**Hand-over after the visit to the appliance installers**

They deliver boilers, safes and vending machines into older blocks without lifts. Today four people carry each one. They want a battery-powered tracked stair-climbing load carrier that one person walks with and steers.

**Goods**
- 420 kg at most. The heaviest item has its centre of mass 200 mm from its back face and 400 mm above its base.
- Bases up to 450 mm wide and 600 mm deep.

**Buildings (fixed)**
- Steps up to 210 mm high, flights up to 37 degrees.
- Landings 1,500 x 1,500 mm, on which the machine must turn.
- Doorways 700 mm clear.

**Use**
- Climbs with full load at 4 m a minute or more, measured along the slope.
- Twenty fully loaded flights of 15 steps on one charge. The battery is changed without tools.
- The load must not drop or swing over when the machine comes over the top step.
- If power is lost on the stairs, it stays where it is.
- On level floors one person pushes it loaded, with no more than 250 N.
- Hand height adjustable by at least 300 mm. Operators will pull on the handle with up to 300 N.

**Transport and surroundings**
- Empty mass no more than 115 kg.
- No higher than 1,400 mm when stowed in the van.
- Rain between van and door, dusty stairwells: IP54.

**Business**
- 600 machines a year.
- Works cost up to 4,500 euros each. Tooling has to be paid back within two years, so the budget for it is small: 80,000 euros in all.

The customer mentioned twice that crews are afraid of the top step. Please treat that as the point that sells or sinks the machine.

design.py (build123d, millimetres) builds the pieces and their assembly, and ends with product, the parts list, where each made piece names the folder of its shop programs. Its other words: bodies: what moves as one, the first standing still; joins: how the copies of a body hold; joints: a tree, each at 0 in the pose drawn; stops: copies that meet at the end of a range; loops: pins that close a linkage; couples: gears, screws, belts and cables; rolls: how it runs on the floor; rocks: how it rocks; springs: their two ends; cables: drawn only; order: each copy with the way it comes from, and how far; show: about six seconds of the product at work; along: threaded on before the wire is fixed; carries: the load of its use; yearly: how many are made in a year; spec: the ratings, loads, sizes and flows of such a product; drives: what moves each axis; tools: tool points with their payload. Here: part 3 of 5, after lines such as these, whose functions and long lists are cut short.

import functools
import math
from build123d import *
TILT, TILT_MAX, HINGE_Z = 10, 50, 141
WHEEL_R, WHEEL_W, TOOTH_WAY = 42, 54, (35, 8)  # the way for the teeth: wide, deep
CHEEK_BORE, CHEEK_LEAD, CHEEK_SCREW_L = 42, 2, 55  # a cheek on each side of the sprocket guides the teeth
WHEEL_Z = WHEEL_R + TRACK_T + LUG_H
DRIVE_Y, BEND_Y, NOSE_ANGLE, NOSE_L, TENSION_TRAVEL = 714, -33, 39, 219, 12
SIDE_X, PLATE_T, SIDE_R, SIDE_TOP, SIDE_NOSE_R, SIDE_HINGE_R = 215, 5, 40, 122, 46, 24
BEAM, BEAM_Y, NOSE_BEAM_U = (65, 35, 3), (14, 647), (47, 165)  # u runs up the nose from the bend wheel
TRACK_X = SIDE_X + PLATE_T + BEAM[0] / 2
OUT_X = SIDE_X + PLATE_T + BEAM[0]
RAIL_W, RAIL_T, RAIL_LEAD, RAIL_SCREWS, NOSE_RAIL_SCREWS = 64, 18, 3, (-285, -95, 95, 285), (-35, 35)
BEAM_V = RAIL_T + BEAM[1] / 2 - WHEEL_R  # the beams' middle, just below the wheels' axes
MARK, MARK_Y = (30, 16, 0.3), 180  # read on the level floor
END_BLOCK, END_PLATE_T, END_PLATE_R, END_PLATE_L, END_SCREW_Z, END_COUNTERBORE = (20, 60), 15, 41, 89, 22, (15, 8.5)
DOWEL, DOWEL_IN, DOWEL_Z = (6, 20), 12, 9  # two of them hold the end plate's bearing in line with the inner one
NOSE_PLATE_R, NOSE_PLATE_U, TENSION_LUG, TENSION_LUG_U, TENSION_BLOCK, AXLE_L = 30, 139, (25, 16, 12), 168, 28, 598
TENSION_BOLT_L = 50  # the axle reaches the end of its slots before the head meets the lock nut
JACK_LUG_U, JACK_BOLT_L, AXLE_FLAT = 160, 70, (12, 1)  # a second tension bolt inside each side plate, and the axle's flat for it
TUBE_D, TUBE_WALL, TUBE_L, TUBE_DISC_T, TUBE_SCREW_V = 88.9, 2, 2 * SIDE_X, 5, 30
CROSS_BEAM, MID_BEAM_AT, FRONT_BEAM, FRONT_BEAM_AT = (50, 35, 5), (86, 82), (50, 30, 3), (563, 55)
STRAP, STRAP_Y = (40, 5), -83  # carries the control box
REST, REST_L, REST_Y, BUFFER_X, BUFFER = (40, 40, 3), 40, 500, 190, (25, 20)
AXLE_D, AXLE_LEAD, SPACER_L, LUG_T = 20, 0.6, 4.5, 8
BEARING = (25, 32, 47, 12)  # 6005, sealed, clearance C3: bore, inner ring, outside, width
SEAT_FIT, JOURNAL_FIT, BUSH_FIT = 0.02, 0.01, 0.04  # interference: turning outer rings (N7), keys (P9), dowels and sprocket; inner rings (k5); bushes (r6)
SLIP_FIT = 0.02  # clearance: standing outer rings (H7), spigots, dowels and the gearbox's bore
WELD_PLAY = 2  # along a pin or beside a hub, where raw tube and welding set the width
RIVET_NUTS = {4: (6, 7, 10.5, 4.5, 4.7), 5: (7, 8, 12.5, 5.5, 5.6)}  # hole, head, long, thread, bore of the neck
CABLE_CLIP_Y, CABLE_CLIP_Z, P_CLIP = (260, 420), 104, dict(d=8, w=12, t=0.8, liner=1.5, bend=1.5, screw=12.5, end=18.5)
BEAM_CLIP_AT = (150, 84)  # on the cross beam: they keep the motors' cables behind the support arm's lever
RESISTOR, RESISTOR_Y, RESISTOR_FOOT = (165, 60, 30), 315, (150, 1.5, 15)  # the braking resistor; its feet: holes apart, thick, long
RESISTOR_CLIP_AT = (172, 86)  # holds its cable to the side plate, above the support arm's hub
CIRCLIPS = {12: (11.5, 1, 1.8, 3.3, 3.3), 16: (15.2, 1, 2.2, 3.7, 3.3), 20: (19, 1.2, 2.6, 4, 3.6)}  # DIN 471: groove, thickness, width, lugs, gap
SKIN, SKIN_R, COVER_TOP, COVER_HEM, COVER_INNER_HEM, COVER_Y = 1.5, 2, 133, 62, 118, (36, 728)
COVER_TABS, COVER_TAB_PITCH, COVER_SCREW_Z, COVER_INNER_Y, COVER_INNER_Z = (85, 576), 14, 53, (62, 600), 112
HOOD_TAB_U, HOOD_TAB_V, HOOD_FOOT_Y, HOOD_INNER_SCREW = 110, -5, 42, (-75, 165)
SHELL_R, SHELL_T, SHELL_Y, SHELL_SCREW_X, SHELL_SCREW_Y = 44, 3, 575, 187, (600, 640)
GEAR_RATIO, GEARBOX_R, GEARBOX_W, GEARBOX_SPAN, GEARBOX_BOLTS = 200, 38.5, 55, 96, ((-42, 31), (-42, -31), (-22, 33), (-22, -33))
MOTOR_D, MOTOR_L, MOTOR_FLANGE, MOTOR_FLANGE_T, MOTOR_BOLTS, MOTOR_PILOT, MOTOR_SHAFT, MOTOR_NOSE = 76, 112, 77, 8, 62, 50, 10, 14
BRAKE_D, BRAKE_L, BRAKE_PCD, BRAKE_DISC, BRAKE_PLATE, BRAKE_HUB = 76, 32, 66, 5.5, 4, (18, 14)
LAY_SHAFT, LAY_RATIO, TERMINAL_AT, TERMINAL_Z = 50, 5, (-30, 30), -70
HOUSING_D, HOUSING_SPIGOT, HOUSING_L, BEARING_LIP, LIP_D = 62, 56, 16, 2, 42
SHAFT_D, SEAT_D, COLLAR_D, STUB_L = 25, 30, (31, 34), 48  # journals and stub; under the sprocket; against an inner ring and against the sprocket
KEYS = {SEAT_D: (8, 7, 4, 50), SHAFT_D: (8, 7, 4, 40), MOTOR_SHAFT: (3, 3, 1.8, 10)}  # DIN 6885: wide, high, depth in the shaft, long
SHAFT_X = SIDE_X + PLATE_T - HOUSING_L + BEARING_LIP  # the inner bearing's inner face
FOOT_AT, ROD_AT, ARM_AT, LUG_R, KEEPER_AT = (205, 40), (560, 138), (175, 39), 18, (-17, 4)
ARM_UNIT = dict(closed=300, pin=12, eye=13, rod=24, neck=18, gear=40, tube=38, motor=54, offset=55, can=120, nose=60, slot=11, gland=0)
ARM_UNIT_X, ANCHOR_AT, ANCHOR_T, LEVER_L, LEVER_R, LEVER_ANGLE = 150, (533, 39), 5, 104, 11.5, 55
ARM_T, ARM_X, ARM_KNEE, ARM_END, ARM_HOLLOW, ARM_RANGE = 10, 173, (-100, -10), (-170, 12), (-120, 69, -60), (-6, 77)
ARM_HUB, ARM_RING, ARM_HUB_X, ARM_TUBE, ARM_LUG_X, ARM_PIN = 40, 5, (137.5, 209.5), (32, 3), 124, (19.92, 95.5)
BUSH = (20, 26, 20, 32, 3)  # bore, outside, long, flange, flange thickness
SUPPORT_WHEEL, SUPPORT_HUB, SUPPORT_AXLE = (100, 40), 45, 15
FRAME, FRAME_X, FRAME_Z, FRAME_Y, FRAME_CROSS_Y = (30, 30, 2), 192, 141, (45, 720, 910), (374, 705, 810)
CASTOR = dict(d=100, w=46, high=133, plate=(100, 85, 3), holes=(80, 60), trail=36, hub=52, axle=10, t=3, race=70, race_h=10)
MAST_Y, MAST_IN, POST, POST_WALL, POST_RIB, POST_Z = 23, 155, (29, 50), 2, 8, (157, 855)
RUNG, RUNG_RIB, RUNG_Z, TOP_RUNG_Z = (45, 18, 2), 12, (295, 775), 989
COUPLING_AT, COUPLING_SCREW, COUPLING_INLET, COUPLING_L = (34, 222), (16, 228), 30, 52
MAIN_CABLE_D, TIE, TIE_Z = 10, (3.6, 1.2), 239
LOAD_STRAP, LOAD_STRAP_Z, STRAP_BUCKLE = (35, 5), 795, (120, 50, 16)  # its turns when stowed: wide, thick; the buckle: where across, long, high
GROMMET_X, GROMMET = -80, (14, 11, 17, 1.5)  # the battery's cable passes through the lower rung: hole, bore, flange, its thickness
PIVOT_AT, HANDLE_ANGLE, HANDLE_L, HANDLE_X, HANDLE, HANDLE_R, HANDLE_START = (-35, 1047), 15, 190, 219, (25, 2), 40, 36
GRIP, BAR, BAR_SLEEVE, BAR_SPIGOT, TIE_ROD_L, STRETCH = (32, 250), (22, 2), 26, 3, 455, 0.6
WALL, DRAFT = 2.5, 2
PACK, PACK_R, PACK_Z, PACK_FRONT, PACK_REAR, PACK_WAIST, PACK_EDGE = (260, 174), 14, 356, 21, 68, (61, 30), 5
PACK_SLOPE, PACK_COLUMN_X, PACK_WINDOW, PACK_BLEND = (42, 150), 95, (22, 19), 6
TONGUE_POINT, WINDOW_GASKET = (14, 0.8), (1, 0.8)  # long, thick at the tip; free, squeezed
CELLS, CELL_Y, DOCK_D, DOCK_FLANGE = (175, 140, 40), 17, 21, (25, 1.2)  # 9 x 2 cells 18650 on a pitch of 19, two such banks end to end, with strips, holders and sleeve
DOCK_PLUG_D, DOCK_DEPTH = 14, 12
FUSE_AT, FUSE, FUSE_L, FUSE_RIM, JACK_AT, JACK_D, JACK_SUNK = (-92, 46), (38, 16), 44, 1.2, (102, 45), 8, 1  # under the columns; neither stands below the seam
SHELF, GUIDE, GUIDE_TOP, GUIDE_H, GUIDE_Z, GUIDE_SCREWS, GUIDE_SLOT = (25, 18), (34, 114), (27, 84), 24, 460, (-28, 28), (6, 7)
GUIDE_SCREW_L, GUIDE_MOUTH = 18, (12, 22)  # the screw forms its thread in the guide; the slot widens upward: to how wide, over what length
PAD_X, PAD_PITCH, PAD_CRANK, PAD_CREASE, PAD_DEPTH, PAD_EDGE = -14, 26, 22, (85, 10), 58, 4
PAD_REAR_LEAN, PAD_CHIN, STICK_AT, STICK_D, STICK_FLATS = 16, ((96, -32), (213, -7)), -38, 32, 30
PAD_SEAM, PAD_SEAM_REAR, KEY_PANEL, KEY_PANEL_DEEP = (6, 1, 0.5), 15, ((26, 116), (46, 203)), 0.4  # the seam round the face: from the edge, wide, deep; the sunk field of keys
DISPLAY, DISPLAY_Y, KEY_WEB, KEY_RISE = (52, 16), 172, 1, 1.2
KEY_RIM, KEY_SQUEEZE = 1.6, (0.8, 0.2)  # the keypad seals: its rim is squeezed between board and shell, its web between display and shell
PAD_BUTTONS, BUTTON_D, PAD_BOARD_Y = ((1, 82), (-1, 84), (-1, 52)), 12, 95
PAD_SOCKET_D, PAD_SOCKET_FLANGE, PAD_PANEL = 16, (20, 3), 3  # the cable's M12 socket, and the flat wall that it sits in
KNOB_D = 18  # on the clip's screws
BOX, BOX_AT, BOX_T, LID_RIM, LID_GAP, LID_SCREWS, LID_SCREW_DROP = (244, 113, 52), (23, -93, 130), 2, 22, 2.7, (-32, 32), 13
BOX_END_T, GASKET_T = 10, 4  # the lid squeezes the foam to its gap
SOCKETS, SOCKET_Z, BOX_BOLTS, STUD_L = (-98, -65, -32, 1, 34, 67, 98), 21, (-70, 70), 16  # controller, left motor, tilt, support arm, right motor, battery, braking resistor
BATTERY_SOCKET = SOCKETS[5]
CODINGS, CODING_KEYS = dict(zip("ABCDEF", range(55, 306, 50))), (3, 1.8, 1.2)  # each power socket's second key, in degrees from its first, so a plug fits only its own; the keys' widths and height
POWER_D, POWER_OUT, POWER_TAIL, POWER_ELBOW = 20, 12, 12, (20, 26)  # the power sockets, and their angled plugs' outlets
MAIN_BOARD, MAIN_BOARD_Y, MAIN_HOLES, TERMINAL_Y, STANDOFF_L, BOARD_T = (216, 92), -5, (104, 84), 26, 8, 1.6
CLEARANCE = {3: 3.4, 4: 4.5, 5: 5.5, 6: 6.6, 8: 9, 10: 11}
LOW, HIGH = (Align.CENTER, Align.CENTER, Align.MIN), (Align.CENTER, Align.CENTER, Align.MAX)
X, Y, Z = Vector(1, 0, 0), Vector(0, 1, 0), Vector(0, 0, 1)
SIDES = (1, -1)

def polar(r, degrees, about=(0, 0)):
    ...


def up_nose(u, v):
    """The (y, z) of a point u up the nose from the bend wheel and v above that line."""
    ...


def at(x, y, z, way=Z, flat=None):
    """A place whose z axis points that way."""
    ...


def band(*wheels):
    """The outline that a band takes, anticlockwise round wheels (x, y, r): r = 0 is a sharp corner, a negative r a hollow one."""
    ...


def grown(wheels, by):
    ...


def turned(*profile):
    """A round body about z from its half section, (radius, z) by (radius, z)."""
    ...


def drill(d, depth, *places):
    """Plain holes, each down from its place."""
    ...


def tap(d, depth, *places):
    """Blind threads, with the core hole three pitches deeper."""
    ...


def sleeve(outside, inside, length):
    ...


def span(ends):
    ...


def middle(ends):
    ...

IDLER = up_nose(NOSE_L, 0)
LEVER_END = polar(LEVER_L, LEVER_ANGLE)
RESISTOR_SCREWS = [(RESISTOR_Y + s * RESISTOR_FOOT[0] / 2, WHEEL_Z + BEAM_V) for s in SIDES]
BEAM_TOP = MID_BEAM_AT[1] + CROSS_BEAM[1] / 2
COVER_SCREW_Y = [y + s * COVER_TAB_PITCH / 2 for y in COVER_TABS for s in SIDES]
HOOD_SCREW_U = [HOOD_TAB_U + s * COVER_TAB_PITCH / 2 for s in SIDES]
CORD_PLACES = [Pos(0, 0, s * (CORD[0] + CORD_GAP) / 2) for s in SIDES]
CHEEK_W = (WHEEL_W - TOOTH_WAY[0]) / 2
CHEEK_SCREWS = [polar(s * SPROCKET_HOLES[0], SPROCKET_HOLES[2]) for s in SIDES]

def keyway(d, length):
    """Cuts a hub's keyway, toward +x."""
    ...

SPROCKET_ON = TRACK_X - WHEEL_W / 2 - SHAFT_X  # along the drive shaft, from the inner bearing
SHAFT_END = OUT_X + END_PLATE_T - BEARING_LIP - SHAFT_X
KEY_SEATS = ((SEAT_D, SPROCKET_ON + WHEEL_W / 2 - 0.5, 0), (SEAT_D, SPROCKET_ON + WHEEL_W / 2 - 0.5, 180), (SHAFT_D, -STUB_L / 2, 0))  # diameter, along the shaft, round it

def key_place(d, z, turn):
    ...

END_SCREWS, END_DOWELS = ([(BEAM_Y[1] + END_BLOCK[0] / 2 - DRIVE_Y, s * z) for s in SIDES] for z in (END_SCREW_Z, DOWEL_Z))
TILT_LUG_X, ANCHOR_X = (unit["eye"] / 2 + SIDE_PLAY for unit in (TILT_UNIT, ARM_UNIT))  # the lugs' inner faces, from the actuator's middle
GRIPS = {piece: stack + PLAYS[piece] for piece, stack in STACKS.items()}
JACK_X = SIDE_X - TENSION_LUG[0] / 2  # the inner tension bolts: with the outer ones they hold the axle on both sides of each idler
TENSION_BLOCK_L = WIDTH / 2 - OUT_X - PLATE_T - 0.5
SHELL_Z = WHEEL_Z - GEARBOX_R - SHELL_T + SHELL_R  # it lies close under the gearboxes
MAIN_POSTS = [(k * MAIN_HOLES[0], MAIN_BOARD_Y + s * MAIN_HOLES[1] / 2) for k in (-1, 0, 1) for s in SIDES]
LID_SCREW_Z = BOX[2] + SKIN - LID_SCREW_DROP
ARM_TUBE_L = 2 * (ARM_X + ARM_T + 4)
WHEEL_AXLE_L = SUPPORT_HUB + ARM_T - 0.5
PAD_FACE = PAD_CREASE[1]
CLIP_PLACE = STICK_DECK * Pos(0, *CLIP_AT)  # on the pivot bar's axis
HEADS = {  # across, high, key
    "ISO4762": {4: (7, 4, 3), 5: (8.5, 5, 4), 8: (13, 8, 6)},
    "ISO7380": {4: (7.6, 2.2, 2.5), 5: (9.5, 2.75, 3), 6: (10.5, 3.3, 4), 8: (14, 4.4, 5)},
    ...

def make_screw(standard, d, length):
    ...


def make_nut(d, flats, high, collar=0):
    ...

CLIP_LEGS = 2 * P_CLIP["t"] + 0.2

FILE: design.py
def clip_band(d, w, t, liner, bend, screw, end):
    axis = d / 2 + liner + t
    r, bend, upper = axis - t / 2, bend + t / 2, CLIP_LEGS - t / 2
    fall = math.degrees(math.asin((axis - upper - bend) / (r + bend)))
    knee = polar(r + bend, -fall, (0, axis))
    with BuildPart() as clip:
        with BuildLine(Plane.XZ) as path:
            Line((end, t / 2), (0, t / 2))
            CenterArc((0, axis), r, -90, -270 - fall)
            CenterArc(knee, bend, 180 - fall, 90 + fall)
            Line((knee[0], upper), (end, upper))
        with BuildSketch(Plane((end, 0, t / 2), x_dir=Y, z_dir=-X)):
            Rectangle(w, t)
        sweep(path=path.line)
        drill(5.3, CLIP_LEGS, (screw, 0, CLIP_LEGS))
    return clip.part


def clip_liner(d, w, t, liner, **_):
    with BuildPart() as rubber:
        with Locations(at(0, -w / 2 - 1.2, d / 2 + liner + t, Y)):
            add(sleeve(d + 2 * liner, d, w + 2.4))
    return rubber.part


def make_braking_resistor():
    """Wound on ceramic and potted in an aluminium case, which lies flat on the side plate and gives it its heat."""
    (long, wide, high), (apart, t, foot) = RESISTOR, RESISTOR_FOOT
    with BuildPart() as resistor:
        Box(long - 2 * foot, wide, high, align=LOW)
        chamfer(resistor.edges().filter_by(Axis.X).group_by(Axis.Z)[-1], 5)
        Box(long, wide - 2 * foot, t, align=LOW)
        drill(CLEARANCE[5], t, *[(s * apart / 2, 0, t) for s in SIDES])
    return resistor.part


def make_clinch_stud():
    return turned((0, 0), (2.5, 0), (2.5, STUD_L - 0.6), (1.9, STUD_L), (0, STUD_L))


def make_guide_screw():
    return make_screw("ISO10642", 4, GUIDE_SCREW_L)


def make_tie_rod():
    return turned((0, 0), (0, -TIE_ROD_L), (3.4, -TIE_ROD_L), (4, 0.6 - TIE_ROD_L), (4, 0))


def make_circlip(d):
    groove, t, back, lug, gap = CIRCLIPS[d]
    r, across = groove / 2, (gap + lug) / 2
    with BuildPart() as ring:
        with BuildSketch():
            with Locations((0, 0.2 * back)):
                Circle(r + 0.8 * back)
            with Locations(*[(s * across, -0.6 * r) for s in SIDES]):
                Rectangle(lug, r + lug, align=(Align.CENTER, Align.MAX))
            Circle(r + lug, mode=Mode.INTERSECT)
            Circle(r, mode=Mode.SUBTRACT)
            Rectangle(gap, r + 2 * lug, align=(Align.CENTER, Align.MAX), mode=Mode.SUBTRACT)
            with Locations(*[(s * across, -math.sqrt((r + lug / 2) ** 2 - across**2)) for s in SIDES]):
                Circle(lug / 4, mode=Mode.SUBTRACT)
        extrude(amount=t)
    return ring.part


def make_key(d):
    w, h, _, length = KEYS[d]
    with BuildPart() as key:
        with BuildSketch():
            SlotOverall(length, w)
        extrude(amount=h)
    return key.part


def make_dowel():
    r, long = DOWEL[0] / 2, DOWEL[1]
    return turned((0, 0), (r - 0.3, 0), (r, 1.2), (r, long - 1.2), (r - 0.3, long), (0, long))


def make_bush():
    bore, outside, length, flange, t = BUSH
    outside += BUSH_FIT
    return turned((bore / 2, t), (bore / 2, t - length), (outside / 2 - 0.5, t - length), (outside / 2, t + 0.5 - length), (outside / 2, 0), (flange / 2, 0), (flange / 2, t))


def make_inner_ring():
    bore, ring, _, wide = BEARING
    return sleeve(ring, bore, wide)


def make_outer_ring():
    _, ring, outside, wide = BEARING
    seal, rim = ring / 2 + 0.1, outside / 2 - 0.15 * (outside - ring)
    return turned((seal, 0.3), (rim, 0.3), (rim, 0), (outside / 2, 0), (outside / 2, wide), (rim, wide), (rim, wide - 0.3), (seal, wide - 0.3))


# The gearbox: its z is the output's axis, its mounting face is z = 0; a planetary stage in the input, then two spur stages
GEAR_OUTPUT = ((0, 1 - GEARBOX_W), (20, 1 - GEARBOX_W), (20, -32), (34, -32), (34, -16), (20, -16), (20, -11.5), (0, -11.5))
GEAR_LAY = ((0, -51), (6, -51), (6, -46), (27, -46), (27, -35), (15, -35), (15, -14), (6, -14), (6, -6), (0, -6))
GEAR_INPUT = ((0, -52), (18, -52), (18, -46), (18.7, -46), (18.7, -35), (18, -35), (18, -20), (6, -20), (6, -10), (0, -10))
GEAR_JOURNALS = (6, 15, 18, 20)
MOTOR_SCREWS = [(a * MOTOR_BOLTS / 2, b * MOTOR_BOLTS / 2) for a in SIDES for b in SIDES]
BRAKE_SCREWS = [polar(BRAKE_PCD / 2, a) for a in (90, 210, 330)]


def make_gearbox_case():
    with BuildPart() as case:
        rear = -GEARBOX_SPAN - GEARBOX_R + 6
        extrude(band((0, 0, GEARBOX_R), (rear, GEARBOX_R - 6, 6), (rear, 6 - GEARBOX_R, 6)), -GEARBOX_W)
        for x, wheel in ((0, GEAR_OUTPUT), (-LAY_SHAFT, GEAR_LAY), (-GEARBOX_SPAN, GEAR_INPUT)):
            with Locations((x, 0, 0)):
                add(turned(*[(r + (0.05 if r in GEAR_JOURNALS else 1) * (r > 0), z + (0.1 if k >= len(wheel) / 2 else -0.1)) for k, (r, z) in enumerate(wheel)]), mode=Mode.SUBTRACT)
        drill(HOUSING_D + SLIP_FIT, HOUSING_L - PLATE_T, (0, 0, 0))
        drill(SHAFT_D + 8, GEARBOX_W, (0, 0, 0))
        drill(CLEARANCE[5], GEARBOX_W, *GEARBOX_BOLTS)
        drill(MOTOR_PILOT + 0.05, 2.6, at(-GEARBOX_SPAN, 0, -GEARBOX_W, -Z))
        drill(MOTOR_SHAFT + 4, 4, at(-GEARBOX_SPAN, 0, -GEARBOX_W, -Z))
        tap(5, 10, *[at(x - GEARBOX_SPAN, y, -GEARBOX_W, -Z) for x, y in MOTOR_SCREWS])
        tap(4, 9, *[at(y - DRIVE_Y, s * GEARBOX_R, SHELL_SCREW_X - SIDE_X, s * Y) for s in SIDES for y in SHELL_SCREW_Y])
    return case.part


def make_gearbox_output():
    with BuildPart() as output:
        add(turned(*GEAR_OUTPUT))
        Hole(SHAFT_D / 2)
        with Locations((0, 0, -GEARBOX_W)):
            keyway(SHAFT_D, GEARBOX_W)
    return output.part


def make_gearbox_lay_shaft():
    return turned(*GEAR_LAY)


def make_gearbox_input():
    with BuildPart() as hub:
        add(turned(*GEAR_INPUT))
        with Locations((0, 0, -GEARBOX_W)):
            Cylinder(MOTOR_SHAFT / 2, MOTOR_NOSE + 1, align=LOW, mode=Mode.SUBTRACT)
            keyway(MOTOR_SHAFT, MOTOR_NOSE + 1)
    return hub.part


ROTOR_D, ROTOR_Z = 42, (-96, -16)


def make_motor_stator():
    with BuildPart() as motor:
        with BuildSketch():
            RectangleRounded(MOTOR_FLANGE, MOTOR_FLANGE, 8)
        extrude(amount=-MOTOR_FLANGE_T)
        Cylinder(MOTOR_D / 2, MOTOR_L, align=HIGH)
        Cylinder(MOTOR_PILOT / 2, 2.5, align=LOW)
        with Locations((*TERMINAL_AT, TERMINAL_Z)):
            Box(18, 18, 30)
        drill(ROTOR_D + 1, span(ROTOR_Z) + 0.2, (0, 0, ROTOR_Z[1] + 0.1))
        Hole(MOTOR_SHAFT / 2 + 0.03)
        drill(CLEARANCE[5], MOTOR_FLANGE_T, *MOTOR_SCREWS)
        tap(4, 10, *[at(-x, y, -MOTOR_L, -Z) for x, y in BRAKE_SCREWS])
    return motor.part


def make_motor_rotor():
    r, tail, (w, h, t, length) = MOTOR_SHAFT / 2, -MOTOR_L - BRAKE_HUB[1], KEYS[MOTOR_SHAFT]
    with BuildPart() as rotor:
        add(turned((0, tail), (r, tail), (r, ROTOR_Z[0]), (ROTOR_D / 2, ROTOR_Z[0]), (ROTOR_D / 2, ROTOR_Z[1]), (r, ROTOR_Z[1]), (r, MOTOR_NOSE), (0, MOTOR_NOSE)))
        with Locations(*[(r - t + h / 2, 0, z) for z in (MOTOR_NOSE - length / 2 - 0.5, tail + length / 2 + 1)]):
            Box(h, w, length)
    return rotor.part


def make_brake_body():
    low = BRAKE_DISC + BRAKE_PLATE + 0.15
    with BuildPart() as body:
        add(turned((BRAKE_HUB[0] / 2 + 0.5, low), (BRAKE_D / 2, low), (BRAKE_D / 2, BRAKE_L - 0.8), (BRAKE_D / 2 - 0.8, BRAKE_L), (BRAKE_HUB[0] / 2 + 0.5, BRAKE_L)))
        with Locations(*BRAKE_SCREWS):
            Cylinder(3.5, low, align=LOW)
            Hole(4.3 / 2)
        with Locations((-TERMINAL_AT[0], TERMINAL_AT[1], low + 10)):
            Box(12, 8, 8, rotation=(0, 0, 45))
    return body.part


def make_brake_plate():
    with BuildPart() as plate:
        add(sleeve(BRAKE_D - 1, BRAKE_HUB[0] + 1, BRAKE_PLATE))
        with Locations(*BRAKE_SCREWS):
            Hole(3.7)
    return plate.part


def make_brake_disc():
    (hub, length), r = BRAKE_HUB, BRAKE_PCD / 2 - 4.5
    with BuildPart() as disc:
        add(turned((MOTOR_SHAFT / 2, 0), (r, 0), (r, BRAKE_DISC), (hub / 2, BRAKE_DISC), (hub / 2, length), (MOTOR_SHAFT / 2, length)))
        keyway(MOTOR_SHAFT, length)
    return disc.part


# The actuators: the rear pin lies along x at the origin, the rod points up z
def actuator_head(closed, pin, eye, rod, neck, gear, tube, motor, offset, can, gland, **_):
    with BuildPart() as head:
        with BuildSketch(Plane.YZ):
            add(band((0, 0, pin), (pin + 2, neck, 0), (-pin - 2, neck, 0)))
            Circle(pin / 2 + 0.02, mode=Mode.SUBTRACT)
        extrude(amount=eye / 2, both=True)
        extrude(band((0, 0, tube / 2 + 3), (-offset, 0, motor / 2 + 1)).moved(Pos(0, 0, neck)), gear)
        with Locations((-offset, 0, neck + gear)):
            add(turned((0, 0), (motor / 2, 0), (motor / 2, can - 4), (motor / 2 - 4, can), (0, can)))
        if gland:  # on the upper side, so the cable keeps off the floor
            with Locations(at(-offset, -motor / 2, neck + gear / 2, -Y)):
                add(turned((0, 0), (8.5, 0), (8.5, 5), (7.5, 5), (7.5, gland - 2), (5, gland + 1), (0, gland + 1)))
    return head.part


def actuator_tube(closed, rod, neck, gear, tube, nose, **_):
    """With the cap that holds the rod's guide and wiper."""
    foot, mouth, r = neck + gear, closed - nose, tube / 2
    return turned((rod / 2 + 0.05, foot), (r, foot), (r, mouth - r), (r + 1.5, mouth - r), (r + 1.5, mouth - 3), (r - 1.5, mouth), (rod / 2 + 0.05, mouth))


def actuator_rod(closed, pin, rod, neck, gear, nose, slot, **_):
    with BuildPart() as ram:
        with Locations((0, 0, closed)):
            Cylinder(rod / 2, closed - neck - gear - 1, align=HIGH)
            Box(rod, rod - 2, rod - 2)
        chamfer(ram.edges().filter_by(Axis.X).group_by(Axis.Z)[-1], rod / 4)
        drill(pin + 0.04, rod, at(rod / 2, 0, closed, X))
        if slot:
            with Locations((0, 0, closed)):
                Box(slot, rod, 2 * (nose - 2), mode=Mode.SUBTRACT)
    return ram.part


# The castor hangs from z = 0, and its wheel trails at -y
CASTOR_AXLE = (0, -CASTOR["trail"], CASTOR["d"] / 2 - CASTOR["high"])
CASTOR_CROWN = -CASTOR["plate"][2] - CASTOR["race_h"]


def make_castor_plate():
    t, race, pin_r = CASTOR["plate"][2], CASTOR["race"] / 2, CASTOR["axle"] / 2 + 1
    floor = CASTOR_CROWN - CASTOR["t"] - 0.2
    with BuildPart() as plate:
        with BuildSketch():
            RectangleRounded(*CASTOR["plate"][:2], 7.5)
            with GridLocations(*CASTOR["holes"], 2, 2):
                Circle(CLEARANCE[8] / 2, mode=Mode.SUBTRACT)
        extrude(amount=-t)
        add(turned((0, -t), (0, floor - 3), (pin_r, floor - 3), (pin_r + 3, floor), (pin_r, floor), (pin_r, -t - 4.9), (race - 3, -t - 4.9), (race - 9, -t)))
    return plate.part

def make_castor_fork():
    hub, t, axle, race = CASTOR["hub"], CASTOR["t"], CASTOR["axle"], CASTOR["race"] / 2
    with BuildPart() as fork:
        with BuildSketch(Plane.XZ):
            with Locations((0, CASTOR_CROWN)):
                RectangleRounded(hub + 2 * t, 2 * CASTOR["high"], 2.5 * t, align=(Align.CENTER, Align.MAX))
            with Locations((0, CASTOR_CROWN - t)):
                RectangleRounded(hub, 2 * CASTOR["high"], 1.5 * t, align=(Align.CENTER, Align.MAX), mode=Mode.SUBTRACT)
        extrude(amount=CASTOR["d"], both=True)
        with BuildSketch(Plane.YZ):
            add(band((*CASTOR_AXLE[1:], 13), (race - 6, CASTOR_CROWN - 12, 6), (race, CASTOR_CROWN, 0), (-race, CASTOR_CROWN, 0)))
        extrude(amount=hub, both=True, mode=Mode.INTERSECT)
        with Locations((0, 0, CASTOR_CROWN)):
            Cone(race, race - 3, 5, align=LOW)
        drill(axle + 2.2, 2 * CASTOR["race_h"], (0, 0, 0))
        with Locations(at(*CASTOR_AXLE, X)):
            Cylinder(axle / 2, hub + 2 * t + 16)
        for s in SIDES:
            with Locations(at(s * (hub / 2 + t), *CASTOR_AXLE[1:], s * X)):
                add(make_nut(axle, 16, 6.5))
    return fork.part


def make_castor_wheel():
    r, w, hub, bore = CASTOR["d"] / 2, CASTOR["w"] / 2, CASTOR["hub"] / 2 - 0.2, CASTOR["axle"] / 2 + 0.05
    half = [(bore, hub), (13, hub), (13, w - 9), (r - 19, w - 9), (r - 17, w), (r, w)]
    with BuildPart() as wheel:
        add(turned(*half, *[(x, -z) for x, z in reversed(half)]))
        fillet(wheel.edges().filter_by(GeomType.CIRCLE).group_by(SortBy.RADIUS)[-1], 11)
    return wheel.part


def support_wheel_section(*half):
    return turned(*half, *[(r, SUPPORT_HUB - z) for r, z in reversed(half)])


def make_support_wheel_centre():
    return support_wheel_section((15.5, 11.5), (17.5, 11.5), (17.5, 0.5), (22.5, 0.5), (22.5, 20), (36, 20), (36, 2.5), (41, 2.5))


def make_support_wheel_tread():
    with BuildPart() as tread:
        add(support_wheel_section((41, 2.5), (SUPPORT_WHEEL[0] / 2, 2.5)))
        fillet(tread.edges().filter_by(GeomType.CIRCLE).group_by(SortBy.RADIUS)[-1], 3)
    return tread.part


def make_support_wheel_bearings():
    return support_wheel_section((SUPPORT_AXLE / 2, 0), (10, 0), (10, 0.8), (17.45, 0.8), (17.45, 11.4), (10, 11.4))


def make_buffer_stud():
    return turned((0, -18), (2.3, -18), (3, -17.3), (3, 0), (BUFFER[0] / 2 - 0.3, 0), (BUFFER[0] / 2 - 0.3, 2), (0, 2))


def make_buffer():
    return turned((0, 2), (BUFFER[0] / 2, 2), (BUFFER[0] / 2, BUFFER[1] - 2), (BUFFER[0] / 2 - 2, BUFFER[1]), (0, BUFFER[1]))


POWER_NUT, POWER_GRIP = 3, 6  # thick; how far the plug's ring is screwed on


def coding_keys(coding, play):
    """The two keys in a power socket's bore, in section."""
    *widths, high = CODING_KEYS
    with BuildSketch() as keys:
        for wide, angle in zip(widths, (90, 90 + CODINGS[coding])):
            with Locations(Rot(0, 0, angle) * Pos(POWER_D / 2 - 2 - high - play, 0)):
                Rectangle(high + 0.5, wide + 2 * play, align=(Align.MIN, Align.CENTER))
    return keys.sketch


def make_power_socket(coding):
    """Its flange lies inside the box, on a seal."""
    r = POWER_D / 2
    with BuildPart() as socket:
        add(turned((0, -POWER_TAIL), (r - 2, -POWER_TAIL), (r - 2, -3), (r + 2.5, -3), (r + 2.5, 0), (r, 0), (r, POWER_OUT - 0.6), (r - 0.6, POWER_OUT), (r - 2, POWER_OUT), (r - 2, 2), (0, 2)))
        extrude(coding_keys(coding, 0), POWER_OUT - 1)
    return socket.part


def make_power_plug(coding):
    """Its ring turns on it, and is drawn as one with it"""
    r, (elbow, outlet) = POWER_D / 2, POWER_ELBOW
    with BuildPart() as plug:
        add(turned((0, -3), (r - 2.2, -3), (r - 2.2, POWER_GRIP + 0.5), (r, POWER_GRIP + 0.5), (r, 0), (r + 2, 0), (r + 2, 11), (r - 0.5, 11), (r - 0.5, elbow + 6), (r - 3.5, elbow + 9), (0, elbow + 9)))
        with Locations(at(0, 0, elbow, Y)):
            Cone(7.5, 6.5, outlet, align=LOW)
        extrude(coding_keys(coding, 0.2), POWER_GRIP, both=True, mode=Mode.SUBTRACT)
    return plug.part


def make_grommet():
    """A bushing that snaps into the lower rung."""
    (hole, bore, flange, t), under = GROMMET, -RUNG[1] - 0.1
    r = hole / 2 - 0.1
    return turned((bore / 2, t), (bore / 2, under - 3), (r - 0.4, under - 3), (r + 0.5, under), (r, under), (r, 0), (flange / 2, 0), (flange / 2, t))


def make_cable_tie():
    """It holds the battery's cable to the left upright, above the coupling."""
    (wide, t), half = TIE, POST[1] / 2 - 2
    loop = ((COUPLING_INLET, COUPLING_AT[0] - MAST_Y, MAIN_CABLE_D / 2), (-2, half, 2), (2 - POST[0], half, 2), (2 - POST[0], -half, 2), (-2, -half, 2))
    with BuildPart() as tie:
        extrude(grown(loop, t) - grown(loop, 0), wide / 2, both=True)
        with Locations((-POST[0], half - 6, 0)):
            Box(5, 6, wide + 2.4, align=(Align.MAX, Align.CENTER, Align.CENTER))
    return tie.part


def make_load_strap():
    """Drawn as it is stowed, round both lower uprights, between the locks and the stop screws."""
    (wide, t), (across, long, high) = LOAD_STRAP, STRAP_BUCKLE
    x, y = MAST_IN + POST[0] - 2, POST[1] / 2 - 2
    loop = ((x, y, 2), (-x, y, 2), (-x, -y, 2), (x, -y, 2))
    with BuildPart() as strap:
        extrude(grown(loop, t) - grown(loop, 0), wide / 2, both=True)
        with Locations((across, -POST[1] / 2, 0)):
            Box(long, high, wide + 6, align=(Align.CENTER, Align.MAX, Align.CENTER))
    return strap.part


def make_screw_knob():
    """Pressed on a cap screw's head, so that the controller's clip opens by hand."""
    across, high, _ = HEADS["ISO4762"][5]
    return sleeve(KNOB_D, across, high)


def make_clamp_lever():
    with BuildPart() as lever:
        for x, z, w, h in ((0, 22, 6.8, 5.5), (23, 27, 6, 4.6), (51, 37.5, 7, 4.8), (78, 42.6, 7.5, 4.4)):
            with BuildSketch(Plane.YZ.offset(x)):
                with Locations((0, z)):
                    Ellipse(w, h)
        loft()
        add(turned((0, 0), (8, 0), (8, 5.5), (11, 5.5), (9.8, 29.5), (8.3, 31), (0, 31)))
        drill(8, 15, at(0, 0, 0, -Z))
    return lever.part


def make_coupling():
    """An angled socket on a foot; z runs from the upright toward the mast's middle."""
    foot = (COUPLING_SCREW[0] - COUPLING_AT[0], COUPLING_SCREW[1] - COUPLING_AT[1])
    with BuildPart() as socket:
        extrude(band((0, 0, 10), (*foot, 6)), 2)
        add(turned((0, 0), (7.5, 0), (7.5, 8), (10, 8), (10, 19), (8, 19), (8, COUPLING_L - 10), (5.5, COUPLING_L), (0, COUPLING_L)))
        with Locations(at(0, 0, COUPLING_INLET, Y)):
            Cylinder(5.5, 14, align=LOW)
        drill(CLEARANCE[4], 2, (*foot, 2))
    return socket.part


def make_cell_block():
    """The cells lie along y in holders, in a shrunk sleeve."""
    with BuildPart() as block:
        Box(*CELLS, align=(Align.CENTER, Align.MIN, Align.MIN))
        fillet(block.edges(), 3)
    return block.part


def make_dock_socket():
    r, rim, lip = DOCK_PLUG_D / 2 - 0.9, DOCK_FLANGE[0] / 2, DOCK_FLANGE[1]
    return turned((r + 0.8, 0), (rim, 0), (rim, lip), (DOCK_D / 2, lip), (DOCK_D / 2, WALL + 0.5), (rim, WALL + 0.5), (rim, WALL + 2.5), (9, WALL + 2.5), (9, DOCK_DEPTH + 3), (0, DOCK_DEPTH + 3), (0, DOCK_DEPTH + 0.5), (r, DOCK_DEPTH + 0.5), (r, 0.8))


def make_dock_plug():
    r, under = DOCK_PLUG_D / 2 - 0.05, -SHELF[1]
    return turned((0, under - 12), (9, under - 12), (9, under), (r, under), (r, 0), (r - 1, 0), (r - 1, DOCK_DEPTH - 1), (r - 2, DOCK_DEPTH), (0, DOCK_DEPTH))


WINDOW_RIM = WINDOW_GASKET[1] + 2


def window_unit(depth):
    """A housing that snaps into one of the battery's windows, over its gasket."""
    (w, h) = PACK_WINDOW
    with BuildPart() as unit:
        with BuildSketch(Plane.XY.offset(WINDOW_RIM)):
            RectangleRounded(w + 4, h + 4, 1)
        extrude(amount=WINDOW_GASKET[1] - WINDOW_RIM)
        with Locations((0, 0, WINDOW_RIM)):
            Box(w - 0.3, h - 0.3, depth + WINDOW_RIM, align=HIGH)
        with BuildSketch(Plane.XZ):
            Polygon((w / 2 - 0.2, -WALL), (w / 2 - 0.2, -8), (w / 2 + 0.4, -WALL), align=None)
            mirror(about=Plane.YZ)
        extrude(amount=4, both=True)
    return unit.part


def make_window_gasket():
    (w, h) = PACK_WINDOW
    with BuildPart() as gasket:
        with BuildSketch():
            RectangleRounded(w + 4, h + 4, 1)
            Rectangle(w - 0.3, h - 0.3, mode=Mode.SUBTRACT)
        extrude(amount=WINDOW_GASKET[0])
    return gasket.part


def make_battery_switch():
    with BuildPart() as switch:
        add(window_unit(12.5))
        with BuildSketch(Plane.YZ.shift_origin((0, 0, WINDOW_RIM))):
            Polygon((-8, 0), (8, 0), (8, 0.4), (0, 1), (-7.5, 3.6), align=None)
        extrude(amount=9, both=True)
    return switch.part


def make_battery_meter():
    with BuildPart() as meter:
        add(window_unit(10))
        with Locations((0, 0, WINDOW_RIM)):
            Box(18, 13, 0.4, align=HIGH, mode=Mode.SUBTRACT)
    return meter.part


def make_fuse_holder():
    """It snaps into the battery's bottom; the cover over the fuse lies flush with its rim."""
    (w, h) = FUSE
    with BuildPart() as holder:
        with BuildSketch():
            RectangleRounded(w + 5, h + 5, 2)
        extrude(amount=FUSE_RIM)
        Box(w - 0.3, h - 0.4, FUSE_L, align=HIGH)
        with BuildSketch(Plane.XZ):
            Polygon((w / 2 - 0.2, -WALL - 0.1), (w / 2 - 0.2, -9), (w / 2 + 0.5, -WALL - 0.1), align=None)
            mirror(about=Plane.YZ)
        extrude(amount=4, both=True)
        with BuildSketch(Plane.XY.offset(FUSE_RIM)):
            RectangleRounded(w - 3, h - 3, 1.5)
            RectangleRounded(w - 4, h - 4, 1, mode=Mode.SUBTRACT)
        extrude(amount=-1, mode=Mode.SUBTRACT)
    return holder.part


def make_charging_jack():
    return turned((0, -13), (3.25, -13), (3.25, -8), (JACK_D / 2, -8), (JACK_D / 2, 0), (5, 0), (5, 2), (2.85, 2), (2.85, -7), (1, -7), (1, 1), (0, 1))


STICK_DEEP = 28


def make_joystick_base():
    r = STICK_D / 2
    with BuildPart() as base:
        add(turned((0, -STICK_DEEP), (r, -STICK_DEEP), (r, 0), (0, 0)))
        Box(STICK_FLATS, 2 * STICK_D, STICK_DEEP, align=HIGH, mode=Mode.INTERSECT)
        add(turned((0, 0), (26, 0), (26, 2.5), (24, 4.5), (19.2, 4.5), (19.2, 3.5), (21, 3.5), (21, 2), (0, 2)))
    return base.part


def make_joystick_lever():
    """With its gaiter, whose bead lies under the bezel."""
    with BuildPart() as lever:
        add(turned((0, 2), (21, 2), (21, 3.5), (19, 3.5), (19, 5), (20.5, 7), (16, 10), (21, 14), (16, 17), (20, 21), (6, 31), (6, 35), (7.5, 46), (6.5, 58), (0, 58)))
        fillet(lever.edges().group_by(Axis.Z)[-1], 3)
    return lever.part


def make_display():
    with BuildPart() as display:
        for more, high in ((4, PAD_FACE - WALL - KEY_WEB + KEY_SQUEEZE[1]), (0, PAD_FACE - KEY_PANEL_DEEP)):
            with BuildSketch():
                RectangleRounded(DISPLAY[0] + more, DISPLAY[1] + more, 2)
            extrude(amount=high)
    return display.part


BUTTON_DEEP = 18


def make_button_body():
    r = BUTTON_D / 2
    return turned((0, -BUTTON_DEEP), (r - 1, -BUTTON_DEEP), (r - 1, -12), (r, -12), (r, 0), (9, 0), (9, 2.5), (7.5, 5), (5.5, 5), (5.5, 2), (0, 2))


def make_button_cap():
    with BuildPart() as cap:
        add(turned((0, 2), (5.5, 2), (5.5, 8), (0, 8)))
        fillet(cap.edges().group_by(Axis.Z)[-1], 2.5)
    return cap.part


SOCKET_OUT, SOCKET_TAIL, PLUG_L = 10, 13, 30  # the socket's ends from its flange's seat; the plug beyond it


def make_controller_socket():
    r, rim, lip = PAD_SOCKET_D / 2, PAD_SOCKET_FLANGE[0] / 2, PAD_SOCKET_FLANGE[1]
    return turned((0, -SOCKET_TAIL), (3.5, -SOCKET_TAIL), (3.5, -9), (r, -9), (r, -lip), (rim, -lip), (rim, 0), (r, 0), (r, SOCKET_OUT - 0.4), (r - 0.4, SOCKET_OUT), (6, SOCKET_OUT), (6, 1), (0, 1))


def make_controller_plug():
    return turned((0, -8), (5.5, -8), (6, -7.5), (6, 0), (7.3, 0), (7.3, 9), (6.5, 9), (6.5, 18), (4, PLUG_L), (0, PLUG_L))


def make_vent_membrane():
    return turned((0, 0), (8, 0), (8, 0.3), (0, 0.3))


# ---------------------------------------------------------------- where each copy sits, and how it gets there

PLACES, BODIES, JOINS, SCREWS = {}, {"base": []}, [], {}
HAND = {1: "right", -1: "left"}
SCREW_NAMES = {"ISO4762": "Cap screw M", "ISO7380": "Button screw M", "ISO10642": "Countersunk screw M", "ISO4017": "Hexagon bolt M", "ISO7045": "Pan screw M", "ISO4026": "Set screw M", "TAPPING": "Tapping screw "}
FLIP = Rot(180, 0, 0)


def put(body, piece, *places):
    """Adds copies of a piece to a body, and gives their names."""
    before = len(PLACES.setdefault(piece, []))
    PLACES[piece] += places
    names = [f"{piece}-{before + k + 1}" for k in range(len(places))]
    BODIES.setdefault(body, []).extend(names)
    return names


def place_of(copy):
    piece, _, number = copy.rpartition("-")
    return PLACES[piece][int(number) - 1]


def point(place, *spot):
    return (place * Pos(*spot)).position


def heading(place, way):
    return point(place, way) - place.position


def come(copies, way, travel):
    """Steps that bring the copies in one by one, from that way."""
    return [{"put": [copy], "from": way, "travel": travel} for copy in copies]


def drop(copies, travel, way=Z):
    """Likewise, with the way in each copy's own coordinates."""
    return [{"put": [copy], "from": heading(place_of(copy), way), "travel": travel} for copy in copies]


def first(copies):
    return [{"put": copies}]


def group(name, steps, *path):
    return [{"group": name, "steps": steps}, {"put": ["@" + name], "path": path}]


def join(kind, copies, *others):
    JOINS.extend([copy, other, kind] for copy in copies for other in others)
    return copies


def screws(body, standard, d, length, *places, sunk=0):
    """Machine screws that have no lock nut go in with medium threadlocker, all but the two of the controller's clip."""
    piece = f"{SCREW_NAMES[standard]}{d}x{length}"
    SCREWS[piece] = f"{standard} {'M' * (standard != 'TAPPING')}{d}x{length}"
    return drop(put(body, piece, *places), length + sunk + 2)


def rivet_nuts(body, d, tube, *places):
    """Set after plating; their necks are crimped behind the wall"""
    return drop(join("crimp", put(body, f"Rivet nut M{d}", *places), tube), RIVET_NUTS[d][2] + 2)


def outward(side, x, y=0, z=0):
    """A place whose z axis points away from the machine's middle, and its x axis forward."""
    return at(side * x, y, z, side * X, Y)


def flank(side, x, t, y=0, z=0):
    """The place of a plate that is drawn in side view, t thick, its inner face at x."""
    return at(x if side > 0 else -x - t, y, z, X, Y)


def about(y, z, degrees):
    return Pos(0, y, z) * Rot(degrees, 0, 0)


DECK = about(0, HINGE_Z, TILT) * Pos(0, 0, -HINGE_Z)
NOSE = about(BEND_Y, WHEEL_Z, -NOSE_ANGLE)
ARM, FOOT = Pos(0, *ARM_AT), Pos(0, *FOOT_AT)
BOX_PLACE = Pos(*BOX_AT)
HANDLE_PLACE = DECK * about(*PIVOT_AT, 180 + HANDLE_ANGLE)
CLAMP = DECK * Pos(PAD_X, 0, 0) * about(*PIVOT_AT, PAD_PITCH)
PAD = CLAMP * CLIP_PLACE.inverse()
BATTERY = DECK * at(0, MAST_Y, PACK_Z, -Y, X)
UP, AHEAD = heading(DECK, Z), heading(DECK, Y)


def pinned(body, piece, d, place, *onward, shims=()):
    """A headed pin and its circlip, and any shims under that, which come from behind and go over the pin's tip."""
    pin = put(body, piece, place)
    clip = put(body, f"Circlip {d}", place * Pos(0, 0, -GRIPS[piece] - CIRCLIPS[d][1] - 0.05))
    return [{"put": pin, "path": [(GRIPS[piece] + 6) * heading(place, Z), *onward]}] + [{"put": [shim], "path": [heading(place, -Z) * 5.6, -40 * AHEAD]} for shim in shims] + drop(clip, 4, -Z)


def clipped(body, name, size, place, long):
    """A P-clip and its screw."""
    clip = put(body, f"{name} clip band", place) + put(body, f"{name} clip liner", place)
    return [{"put": clip, "from": heading(place, Z), "travel": 15}] + screws(body, "ISO7380", 5, long, place * Pos(size["screw"], 0, CLIP_LEGS), sunk=30)


def bearing(shaft, housing, place):
    return [*put(shaft, "Bearing 6005 inner ring", place), *put(housing, "Bearing 6005 outer ring", place)]


def rail_places(side):
    """The long rail and the nose's, each with its screws."""
    return (at(side * TRACK_X, middle(BEAM_Y), WHEEL_Z - WHEEL_R, -Z, Y), RAIL_SCREWS), (NOSE * at(side * TRACK_X, -middle(NOSE_BEAM_U), -WHEEL_R, -Z, Y), NOSE_RAIL_SCREWS)


COVER_SCREWS = [(y, COVER_SCREW_Z) for y in (HOOD_FOOT_Y, *COVER_SCREW_Y)], [up_nose(u, HOOD_TAB_V) for u in HOOD_SCREW_U]  # in the long beam, in the nose's


def tension_place(side, x, u):
    """A place on a tension bolt's axis, u up the nose; its z axis points down the nose."""
    return NOSE * at(side * x, -u, 0, Y, Z)


TENSION_X = OUT_X + PLATE_T + TENSION_LUG[1] / 2


def fit_frame():
    """The actuators' lugs are welded to their beams, and reamed in pairs, while these are still loose. The support arm's pin holes are reamed through before the track beams close them."""
    plates = put("base", "Side plate", *[flank(s, SIDE_X, PLATE_T) for s in SIDES])
    mid, front = join("weld", put("base", "Cross beam", at(0, *MID_BEAM_AT, X, Y)) + put("base", "Front beam", at(0, *FRONT_BEAM_AT, X, Z)), *plates)
    strap = join("weld", put("base", "Box strap", Pos(0, STRAP_Y, BOX_AT[2])), *plates)
    lugs = join("weld", put("base", "Foot lug", *[FOOT * flank(s, TILT_LUG_X, LUG_T) for s in SIDES]) + put("base", "Arm lug", *[ARM * flank(s, ARM_LUG_X, LUG_T) for s in SIDES]), mid)
    anchors = join("weld", put("base", "Anchor lug", *[Pos(ARM_UNIT_X, *ANCHOR_AT) * flank(s, ANCHOR_X, ANCHOR_T) for s in SIDES]), front)
    steps = first(plates[:1]) + group("cross beam", first([mid]) + come(lugs, Y, 60), -30 * X) + group("front beam", first([front]) + come(anchors, -Y, 30), -30 * X)
    steps, nuts = steps + come(strap + plates[1:], -X, 30), []
    for s, plate in zip(SIDES, plates):
        long = join("weld", put("base", "Track beam", at(s * TRACK_X, middle(BEAM_Y), WHEEL_Z + BEAM_V, -Y, X)), plate)
        short = join("weld", put("base", "Nose beam", NOSE * at(s * TRACK_X, -middle(NOSE_BEAM_U), BEAM_V, -Y, X)), plate)
        block = join("weld", put("base", "End block", outward(s, OUT_X, BEAM_Y[1] + END_BLOCK[0] / 2, WHEEL_Z)), plate, *long)
        bend = join("weld", put("base", "Bend plate", flank(s, OUT_X, PLATE_T)), *long, *short)
        nose = join("weld", put("base", "Nose plate", flank(s, OUT_X, PLATE_T)), *short)
        lug = join("weld", put("base", "Tension lug", tension_place(s, TENSION_X, TENSION_LUG_U) * FLIP), *nose)
        inner = join("weld", put("base", "Tension lug", tension_place(s, JACK_X, JACK_LUG_U) * FLIP * Rot(0, 0, 90)), plate)
        rest = join("weld", put("base", "Rest", at(s * (SIDE_X - REST_L / 2), REST_Y, HINGE_Z - FRAME[1] / 2 - BUFFER[1] - REST[1] / 2, -s * X, -s * Y)), plate)
        steps += come(long + short + block + bend + nose + lug, s * X, 40) + come(inner, -s * X, 20) + come(rest, Z, 60)
        for tube, (rail, row), spots in zip(long + short, rail_places(s), COVER_SCREWS):
            nuts += rivet_nuts("base", 5, tube, *[rail * Pos(x, 0, -RAIL_T) for x in row]) + rivet_nuts("base", 4, tube, *[outward(s, OUT_X, *spot) for spot in spots])
        nuts += drop(join("press", put("base", "Dowel pin", *[outward(s, OUT_X - DOWEL_IN, DRIVE_Y + y, WHEEL_Z + z) for y, z in END_DOWELS]), *block), DOWEL[1])
    return steps + nuts


def motor_place(side):
    return outward(side, SIDE_X - GEARBOX_W, DRIVE_Y - GEARBOX_SPAN, WHEEL_Z) * Rot(0, 0, 45 - 45 * side)


def fit_drive(s):
    """A gearmotor with its brake, and the shaft and sprocket that it turns."""
    track, lay, rotor = (f"{HAND[s]} {part}" for part in ("sprocket", "lay shaft", "rotor"))
    box, motor, shaft = outward(s, SIDE_X, DRIVE_Y, WHEEL_Z), motor_place(s), outward(s, SHAFT_X, DRIVE_Y, WHEEL_Z)
    brake, end = motor * at(0, 0, -MOTOR_L, -Z, -X), outward(s, OUT_X, DRIVE_Y, WHEEL_Z)
    gearbox = put("base", "Gearbox case", box) + put(track, "Gearbox output", box) + put(lay, "Gearbox lay shaft", box * Pos(-LAY_SHAFT, 0, 0)) + put(rotor, "Gearbox input", box * Pos(-GEARBOX_SPAN, 0, 0) * Rot(0, 0, 45 - 45 * s))
    unit = first(gearbox) + [{"put": put("base", "Motor stator", motor) + put(rotor, "Motor rotor", motor), "from": -s * X, "travel": MOTOR_NOSE + 5}]
    unit += screws("base", "ISO4762", 5, 16, *[motor * at(x, y, -MOTOR_FLANGE_T, -Z) for x, y in MOTOR_SCREWS])
    unit += [{"put": put("base", "Brake body", brake) + put("base", "Brake plate", brake * Pos(0, 0, BRAKE_DISC)) + put(rotor, "Brake disc", brake * Rot(0, 0, 180)), "from": -s * X, "travel": 20}]
    unit += screws("base", "ISO4762", 4, 40, *[brake * Pos(x, y, BRAKE_L) for x, y in BRAKE_SCREWS])
    housing = put("base", "Bearing housing", box * Pos(0, 0, PLATE_T - HOUSING_L))
    steps = group(f"{HAND[s]} gearmotor", unit + drop(housing, 15), -s * 6 * X, 160 * Y)
    steps += screws("base", "ISO4762", 5, 60, *[box * at(x, y, -GEARBOX_W, -Z) for x, y in GEARBOX_BOLTS])

    spindle = put(track, "Drive shaft", shaft)
    inner, outer = (bearing(track, "base", shaft * Pos(0, 0, z)) for z in (0, SHAFT_END - BEARING[3]))
    keys = [put(track, "Key {0}x{1}x{3}".format(*KEYS[seat[0]]), shaft * key_place(*seat))[0] for seat in KEY_SEATS]
    seat = shaft * Pos(0, 0, SPROCKET_ON)
    sprocket, sides = put(track, "Sprocket", seat), (seat * Pos(0, 0, CHEEK_W) * FLIP, seat * Pos(0, 0, WHEEL_W - CHEEK_W))
    wheel = first(sprocket) + drop(put(track, "Sprocket cheek", *sides), 15) + screws(track, "ISO10642", 6, CHEEK_SCREW_L, *[side * Pos(x, y, CHEEK_W) for side in sides for x, y in CHEEK_SCREWS])
    join("press", [inner[0], outer[0], *sprocket, *keys], *spindle)
    parts = first(spindle) + [{"put": inner, "from": -s * X, "travel": STUB_L + 15}] + drop(keys, 10) + group(f"{HAND[s]} sprocket and cheeks", wheel, s * 80 * X)
    parts += drop(put(track, "Sprocket spacer", seat * Pos(0, 0, WHEEL_W)), 80) + [{"put": outer, "from": s * X, "travel": 15}]
    steps += group(f"{HAND[s]} drive shaft", parts, s * 130 * X)
    return steps, drop(put("base", "End plate", end), 20) + screws("base", "ISO4762", 8, 20, *[end * Pos(x, y, END_PLATE_T - END_COUNTERBORE[1]) for x, y in END_SCREWS], sunk=END_COUNTERBORE[1])


def fit_track_wheel(body, place, way):
    """Each bearing gets its sleeve first, and is then pressed in by its outer ring: nothing in the wheel is loose."""
    wheel = put(body, "Track wheel", place)
    steps = first(wheel)
    for s in SIDES:
        end = place * at(0, 0, s * WHEEL_W / 2, s * Z)
        rings = bearing("base", body, end * Pos(0, 0, -BEARING[3]))
        join("press", rings[1:], *wheel)
        steps += group(f"{body} {HAND[s]} bearing", first(rings) + drop(join("press", put("base", "Wheel sleeve", end), rings[0]), 15), 15 * heading(end, Z))
    return group(body, steps, 110 * way)


def fit_running_gear():
    steps, tube = [], put("base", "Cross tube", NOSE * at(-SIDE_X, -NOSE_L, 0, X, Y))
    discs = join("weld", put("base", "Tube disc", *[NOSE * at(s * (SIDE_X - TUBE_DISC_T), -NOSE_L, 0, s * X, Z) for s in SIDES]), *tube)
    steps += group("cross tube", first(tube) + drop(discs, 10), 120 * heading(NOSE, -Y))
    steps += screws("base", "ISO7380", 5, 10, *[NOSE * outward(s, SIDE_X + PLATE_T, -NOSE_L, k * TUBE_SCREW_V) for s in SIDES for k in SIDES])
    last = []
    for s in SIDES:
        rails = [put("base", piece, place)[0] for piece, (place, _) in zip(("Slide rail", "Nose rail"), rail_places(s))]
        steps += drop(rails, 30) + screws("base", "ISO10642", 5, 25, *[place * Pos(x, 0, -TOOTH_WAY[1]) for place, row in rail_places(s) for x in row])
        steps += drop(join("glue", put("base", "Balance strip", outward(s, TRACK_X + RAIL_W / 2, MARK_Y, WHEEL_Z - WHEEL_R + RAIL_T / 2)), rails[0]), 20)
        drive, close = fit_drive(s)
        steps += drive + fit_track_wheel(f"{HAND[s]} bend wheel", outward(s, TRACK_X, BEND_Y, WHEEL_Z), Vector(0, *polar(1, 270 - NOSE_ANGLE / 2)))
        steps += pinned("base", "Roller pin", AXLE_D, outward(s, OUT_X + PLATE_T, BEND_Y, WHEEL_Z))
        steps += fit_track_wheel(f"{HAND[s]} idler", outward(s, TRACK_X, *IDLER), heading(NOSE, -Y))
        loop = at(s * TRACK_X, 0, 0, X, Y)
        inlays = put("base", "Track facing", loop) + put("base", "Track cord", *[loop * place for place in CORD_PLACES])
        track = join("overmould", put("base", "Track", loop), *inlays)
        last += [{"put": [layer], "in_place": "wound"} for layer in inlays + track] + close  # the endless track, its fabric and cords in it, is slipped on slack from the side, and runs round the base
    steps += come(put("base", "Idler axle", NOSE * at(0, -NOSE_L, 0, X, Y)), X, AXLE_L + 20) + last
    for s in SIDES:
        block = NOSE * outward(s, OUT_X + PLATE_T + 0.5, -NOSE_L)
        steps += drop(put("base", "Tension block", block), 15) + screws("base", "ISO10642", 8, 20, block * Pos(0, 0, TENSION_BLOCK_L))
    return steps


def fit_tension_bolts():
    """Each is locked by a nut against its lug."""
    steps = []
    for s in SIDES:
        for name, x, lug, tip, long in (("outer", TENSION_X, TENSION_LUG_U, TENSION_BLOCK / 2, TENSION_BOLT_L), ("inner", JACK_X, JACK_LUG_U, AXLE_D / 2 - AXLE_FLAT[1], JACK_BOLT_L)):
            bolt, nut = screws("base", "ISO4017", 6, long, tension_place(s, x, NOSE_L - tip - long)), put("base", "Nut M6", tension_place(s, x, lug))
            steps += group(f"{HAND[s]} {name} tension bolt", first(bolt[0]["put"]) + drop(nut, long, -Z), (NOSE_L - tip - lug + 3) * heading(NOSE, Y))
    return steps


def actuator_place(foot, head):
    return at(*foot, head - foot, X)


def fit_actuator(name, unit, foot, head):
    place, body = actuator_place(foot, head), name.lower()
    return put(body, f"{name} head", place) + put(body, f"{name} tube", place) + put(f"{body} rod", f"{name} rod", place * Pos(0, 0, (head - foot).length - unit["closed"]))


TILT_ENDS = (FOOT.position, point(DECK, 0, *ROD_AT))
ARM_ENDS = (Vector(ARM_UNIT_X, *ANCHOR_AT), point(ARM, ARM_UNIT_X, *LEVER_END))


def fit_support_arm():
    """Shims hold the right hub, which takes the actuator's push; the left one floats."""
    tube = put("support arm", "Arm tube", ARM * at(-ARM_TUBE_L / 2, *ARM_KNEE, X))
    weldment, steps = first(tube), []
    pins = come(put("base", "Shim pack", *[ARM * outward(1, x) for x in (ARM_LUG_X + LUG_T, SIDE_X - WELD_PLAY)]), -Z, 40)
    for s in SIDES:
        bar = join("weld", put("support arm", "Arm bar", ARM * flank(s, ARM_X, ARM_T)), *tube)
        hub = join("weld", put("support arm", "Arm hub", ARM * outward(s, ARM_HUB_X[0])), *bar)
        weldment += come(bar, s * X, 20) + come(hub, s * X, 60)
        if s > 0:
            weldment += come(join("weld", put("support arm", "Arm lever", ARM * flank(s, ARM_UNIT_X - ARM_T / 2, ARM_T)), *hub), -X, 25)
        steps += drop(join("press", put("support arm", "Bush", ARM * outward(s, ARM_HUB_X[0]) * FLIP, ARM * outward(s, ARM_HUB_X[1])), *hub), 20)
        wheel, axle = f"{HAND[s]} support wheel", ARM * outward(s, ARM_X - SUPPORT_HUB, *ARM_END)
        steps += [{"put": put(wheel, "Support wheel centre", axle) + put(wheel, "Support wheel tread", axle) + put("support arm", "Support wheel bearings", axle), "from": -Y, "travel": 90}]
        steps += drop(put("support arm", "Wheel axle", axle), WHEEL_AXLE_L + 5, -Z) + drop(put("support arm", "Washer M10", axle * Pos(0, 0, SUPPORT_HUB + ARM_T)), 10)
        steps += screws("support arm", "ISO4017", 10, 16, axle * Pos(0, 0, SUPPORT_HUB + ARM_T + 2))
        keeper = ARM * outward(s, ARM_LUG_X, *KEEPER_AT) * FLIP
        pins += drop(put("base", "Arm pin", ARM * outward(s, ARM_LUG_X)), ARM_PIN[1] + 2, -Z) + drop(put("base", "Large washer M6", keeper), 10) + screws("base", "ISO7380", 6, 8, keeper * Pos(0, 0, 1.6))
    steps = group("support arm", weldment + steps, -120 * Z) + pins
    steps += [{"put": fit_actuator("Support actuator", ARM_UNIT, *ARM_ENDS), "from": Z, "travel": 120}]
    head = ANCHOR_X + ANCHOR_T
    steps += pinned("support actuator", "Support pin", ARM_UNIT["pin"], at(*(ARM_ENDS[0] - head * X), -X))
    return steps + pinned("support actuator rod", "Support pin", ARM_UNIT["pin"], at(*(ARM_ENDS[1] - ARM_UNIT["rod"] / 2 * X), -X))


BOX_SOCKETS = [BOX_PLACE * at(x, BOX[1] / 2 - BOX_T, SOCKET_Z, Y, -X if x == BATTERY_SOCKET else X) for x in SOCKETS]  # the plugs' outlets point down, the battery's up
BOX_PLUGS = [seat * Pos(0, 0, POWER_OUT - POWER_GRIP if k else SOCKET_OUT) for k, seat in enumerate(BOX_SOCKETS)]


def fit_plugs():
    return drop(put("base", "Controller plug", BOX_PLUGS[0]) + [put("base", f"Power plug {coding}", seat)[0] for coding, seat in zip(CODINGS, BOX_PLUGS[1:])], 12)


def fit_control_box():
    """It is wired and closed on the bench, and comes off again by its plugs and two nuts."""
    box = put("base", "Control box", BOX_PLACE)
    lid_screws = [BOX_PLACE * outward(s, BOX[0] / 2 + SKIN, y, LID_SCREW_Z) for s in SIDES for y in LID_SCREWS]
    ends = put("base", "Box end", *[BOX_PLACE * at(s * (BOX[0] / 2 - BOX_END_T), 0, 0, s * X, s * Y) for s in SIDES])
    steps = first(box) + drop(join("weld", ends, *box), 15) + drop(join("press", put("base", "Standoff", *[BOX_PLACE * Pos(*post, 0) for post in MAIN_POSTS]), *box), 12, -Z)
    steps += drop(join("press", put("base", "Clinch stud M5", *[BOX_PLACE * at(x, 0, BOX_T, -Z) for x in BOX_BOLTS]), *box), STUD_L + 2, -Z)
    for (piece, nut), seat in zip([("Controller socket", "Controller socket nut"), *[(f"Power socket {coding}", "Power socket nut") for coding in CODINGS]], BOX_SOCKETS):
        steps += drop(put("base", piece, seat), POWER_OUT + 1, -Z) + drop(put("base", nut, seat * Pos(0, 0, BOX_T)), POWER_OUT)
    steps += drop(put("base", "Main board", BOX_PLACE * Pos(0, MAIN_BOARD_Y, STANDOFF_L)), 60)
    steps += screws("base", "ISO7045", 3, 5, *[BOX_PLACE * Pos(*post, STANDOFF_L + BOARD_T) for post in MAIN_POSTS])
    lid = put("base", "Control lid", BOX_PLACE * Pos(0, 0, BOX[2] + LID_GAP + SKIN))
    gasket = join("glue", put("base", "Lid gasket", BOX_PLACE * Pos(0, 0, BOX[2] + LID_GAP - GASKET_T)), *lid)
    steps += group("lid", first(lid) + drop(gasket, 30, -Z), 30 * Z) + screws("base", "ISO7380", 4, 6, *lid_screws)
    return group("control box", steps, 150 * Z) + drop(put("base", "Lock nut M5", *[BOX_PLACE * at(x, 0, -STRAP[1], -Z) for x in BOX_BOLTS]), 12)


RESISTOR_PLACE = at(SIDE_X, RESISTOR_Y, WHEEL_Z + BEAM_V, -X, Y)

def fit_harness():
    """The braking resistor and the cables' clips go in before the support arm and its actuator."""
    steps = drop(put("base", "Braking resistor", RESISTOR_PLACE), 20) + screws("base", "ISO7380", 5, 6, *[at(SIDE_X - RESISTOR_FOOT[1], y, z, -X) for y, z in RESISTOR_SCREWS])
    for s in SIDES:
        for clip in (*[at(s * SIDE_X, y, CABLE_CLIP_Z, -s * X, -Z) for y in CABLE_CLIP_Y], at(s * BEAM_CLIP_AT[0], BEAM_CLIP_AT[1], BEAM_TOP, Z, -Y)):
            steps += clipped("base", "Cable", P_CLIP, clip, 6)
    return steps + clipped("base", "Cable", P_CLIP, at(SIDE_X, *RESISTOR_CLIP_AT, -X, -Z), 6)


def fit_shell_and_buffers():
    steps = [{"put": put("base", "Drive shell", Pos(0, DRIVE_Y, SHELL_Z)), "path": [-4.4 * Z, 200 * Y]}]
    steps += screws("base", "ISO10642", 4, 10, *[at(s * SHELL_SCREW_X, y, SHELL_Z - SHELL_R, -Z) for s in SIDES for y in SHELL_SCREW_Y])
    for s in SIDES:
        buffer = Pos(s * BUFFER_X, REST_Y, HINGE_Z - FRAME[1] / 2 - BUFFER[1])
        steps += [{"put": put("base", "Buffer stud", buffer) + put("base", "Buffer", buffer), "from": Z, "travel": 40}]
        steps += [{"put": put("base", "Lock nut M6", buffer * Pos(0, 0, -REST[2]) * FLIP), "path": [-17 * Z, -s * REST_L * X]}]
    return steps
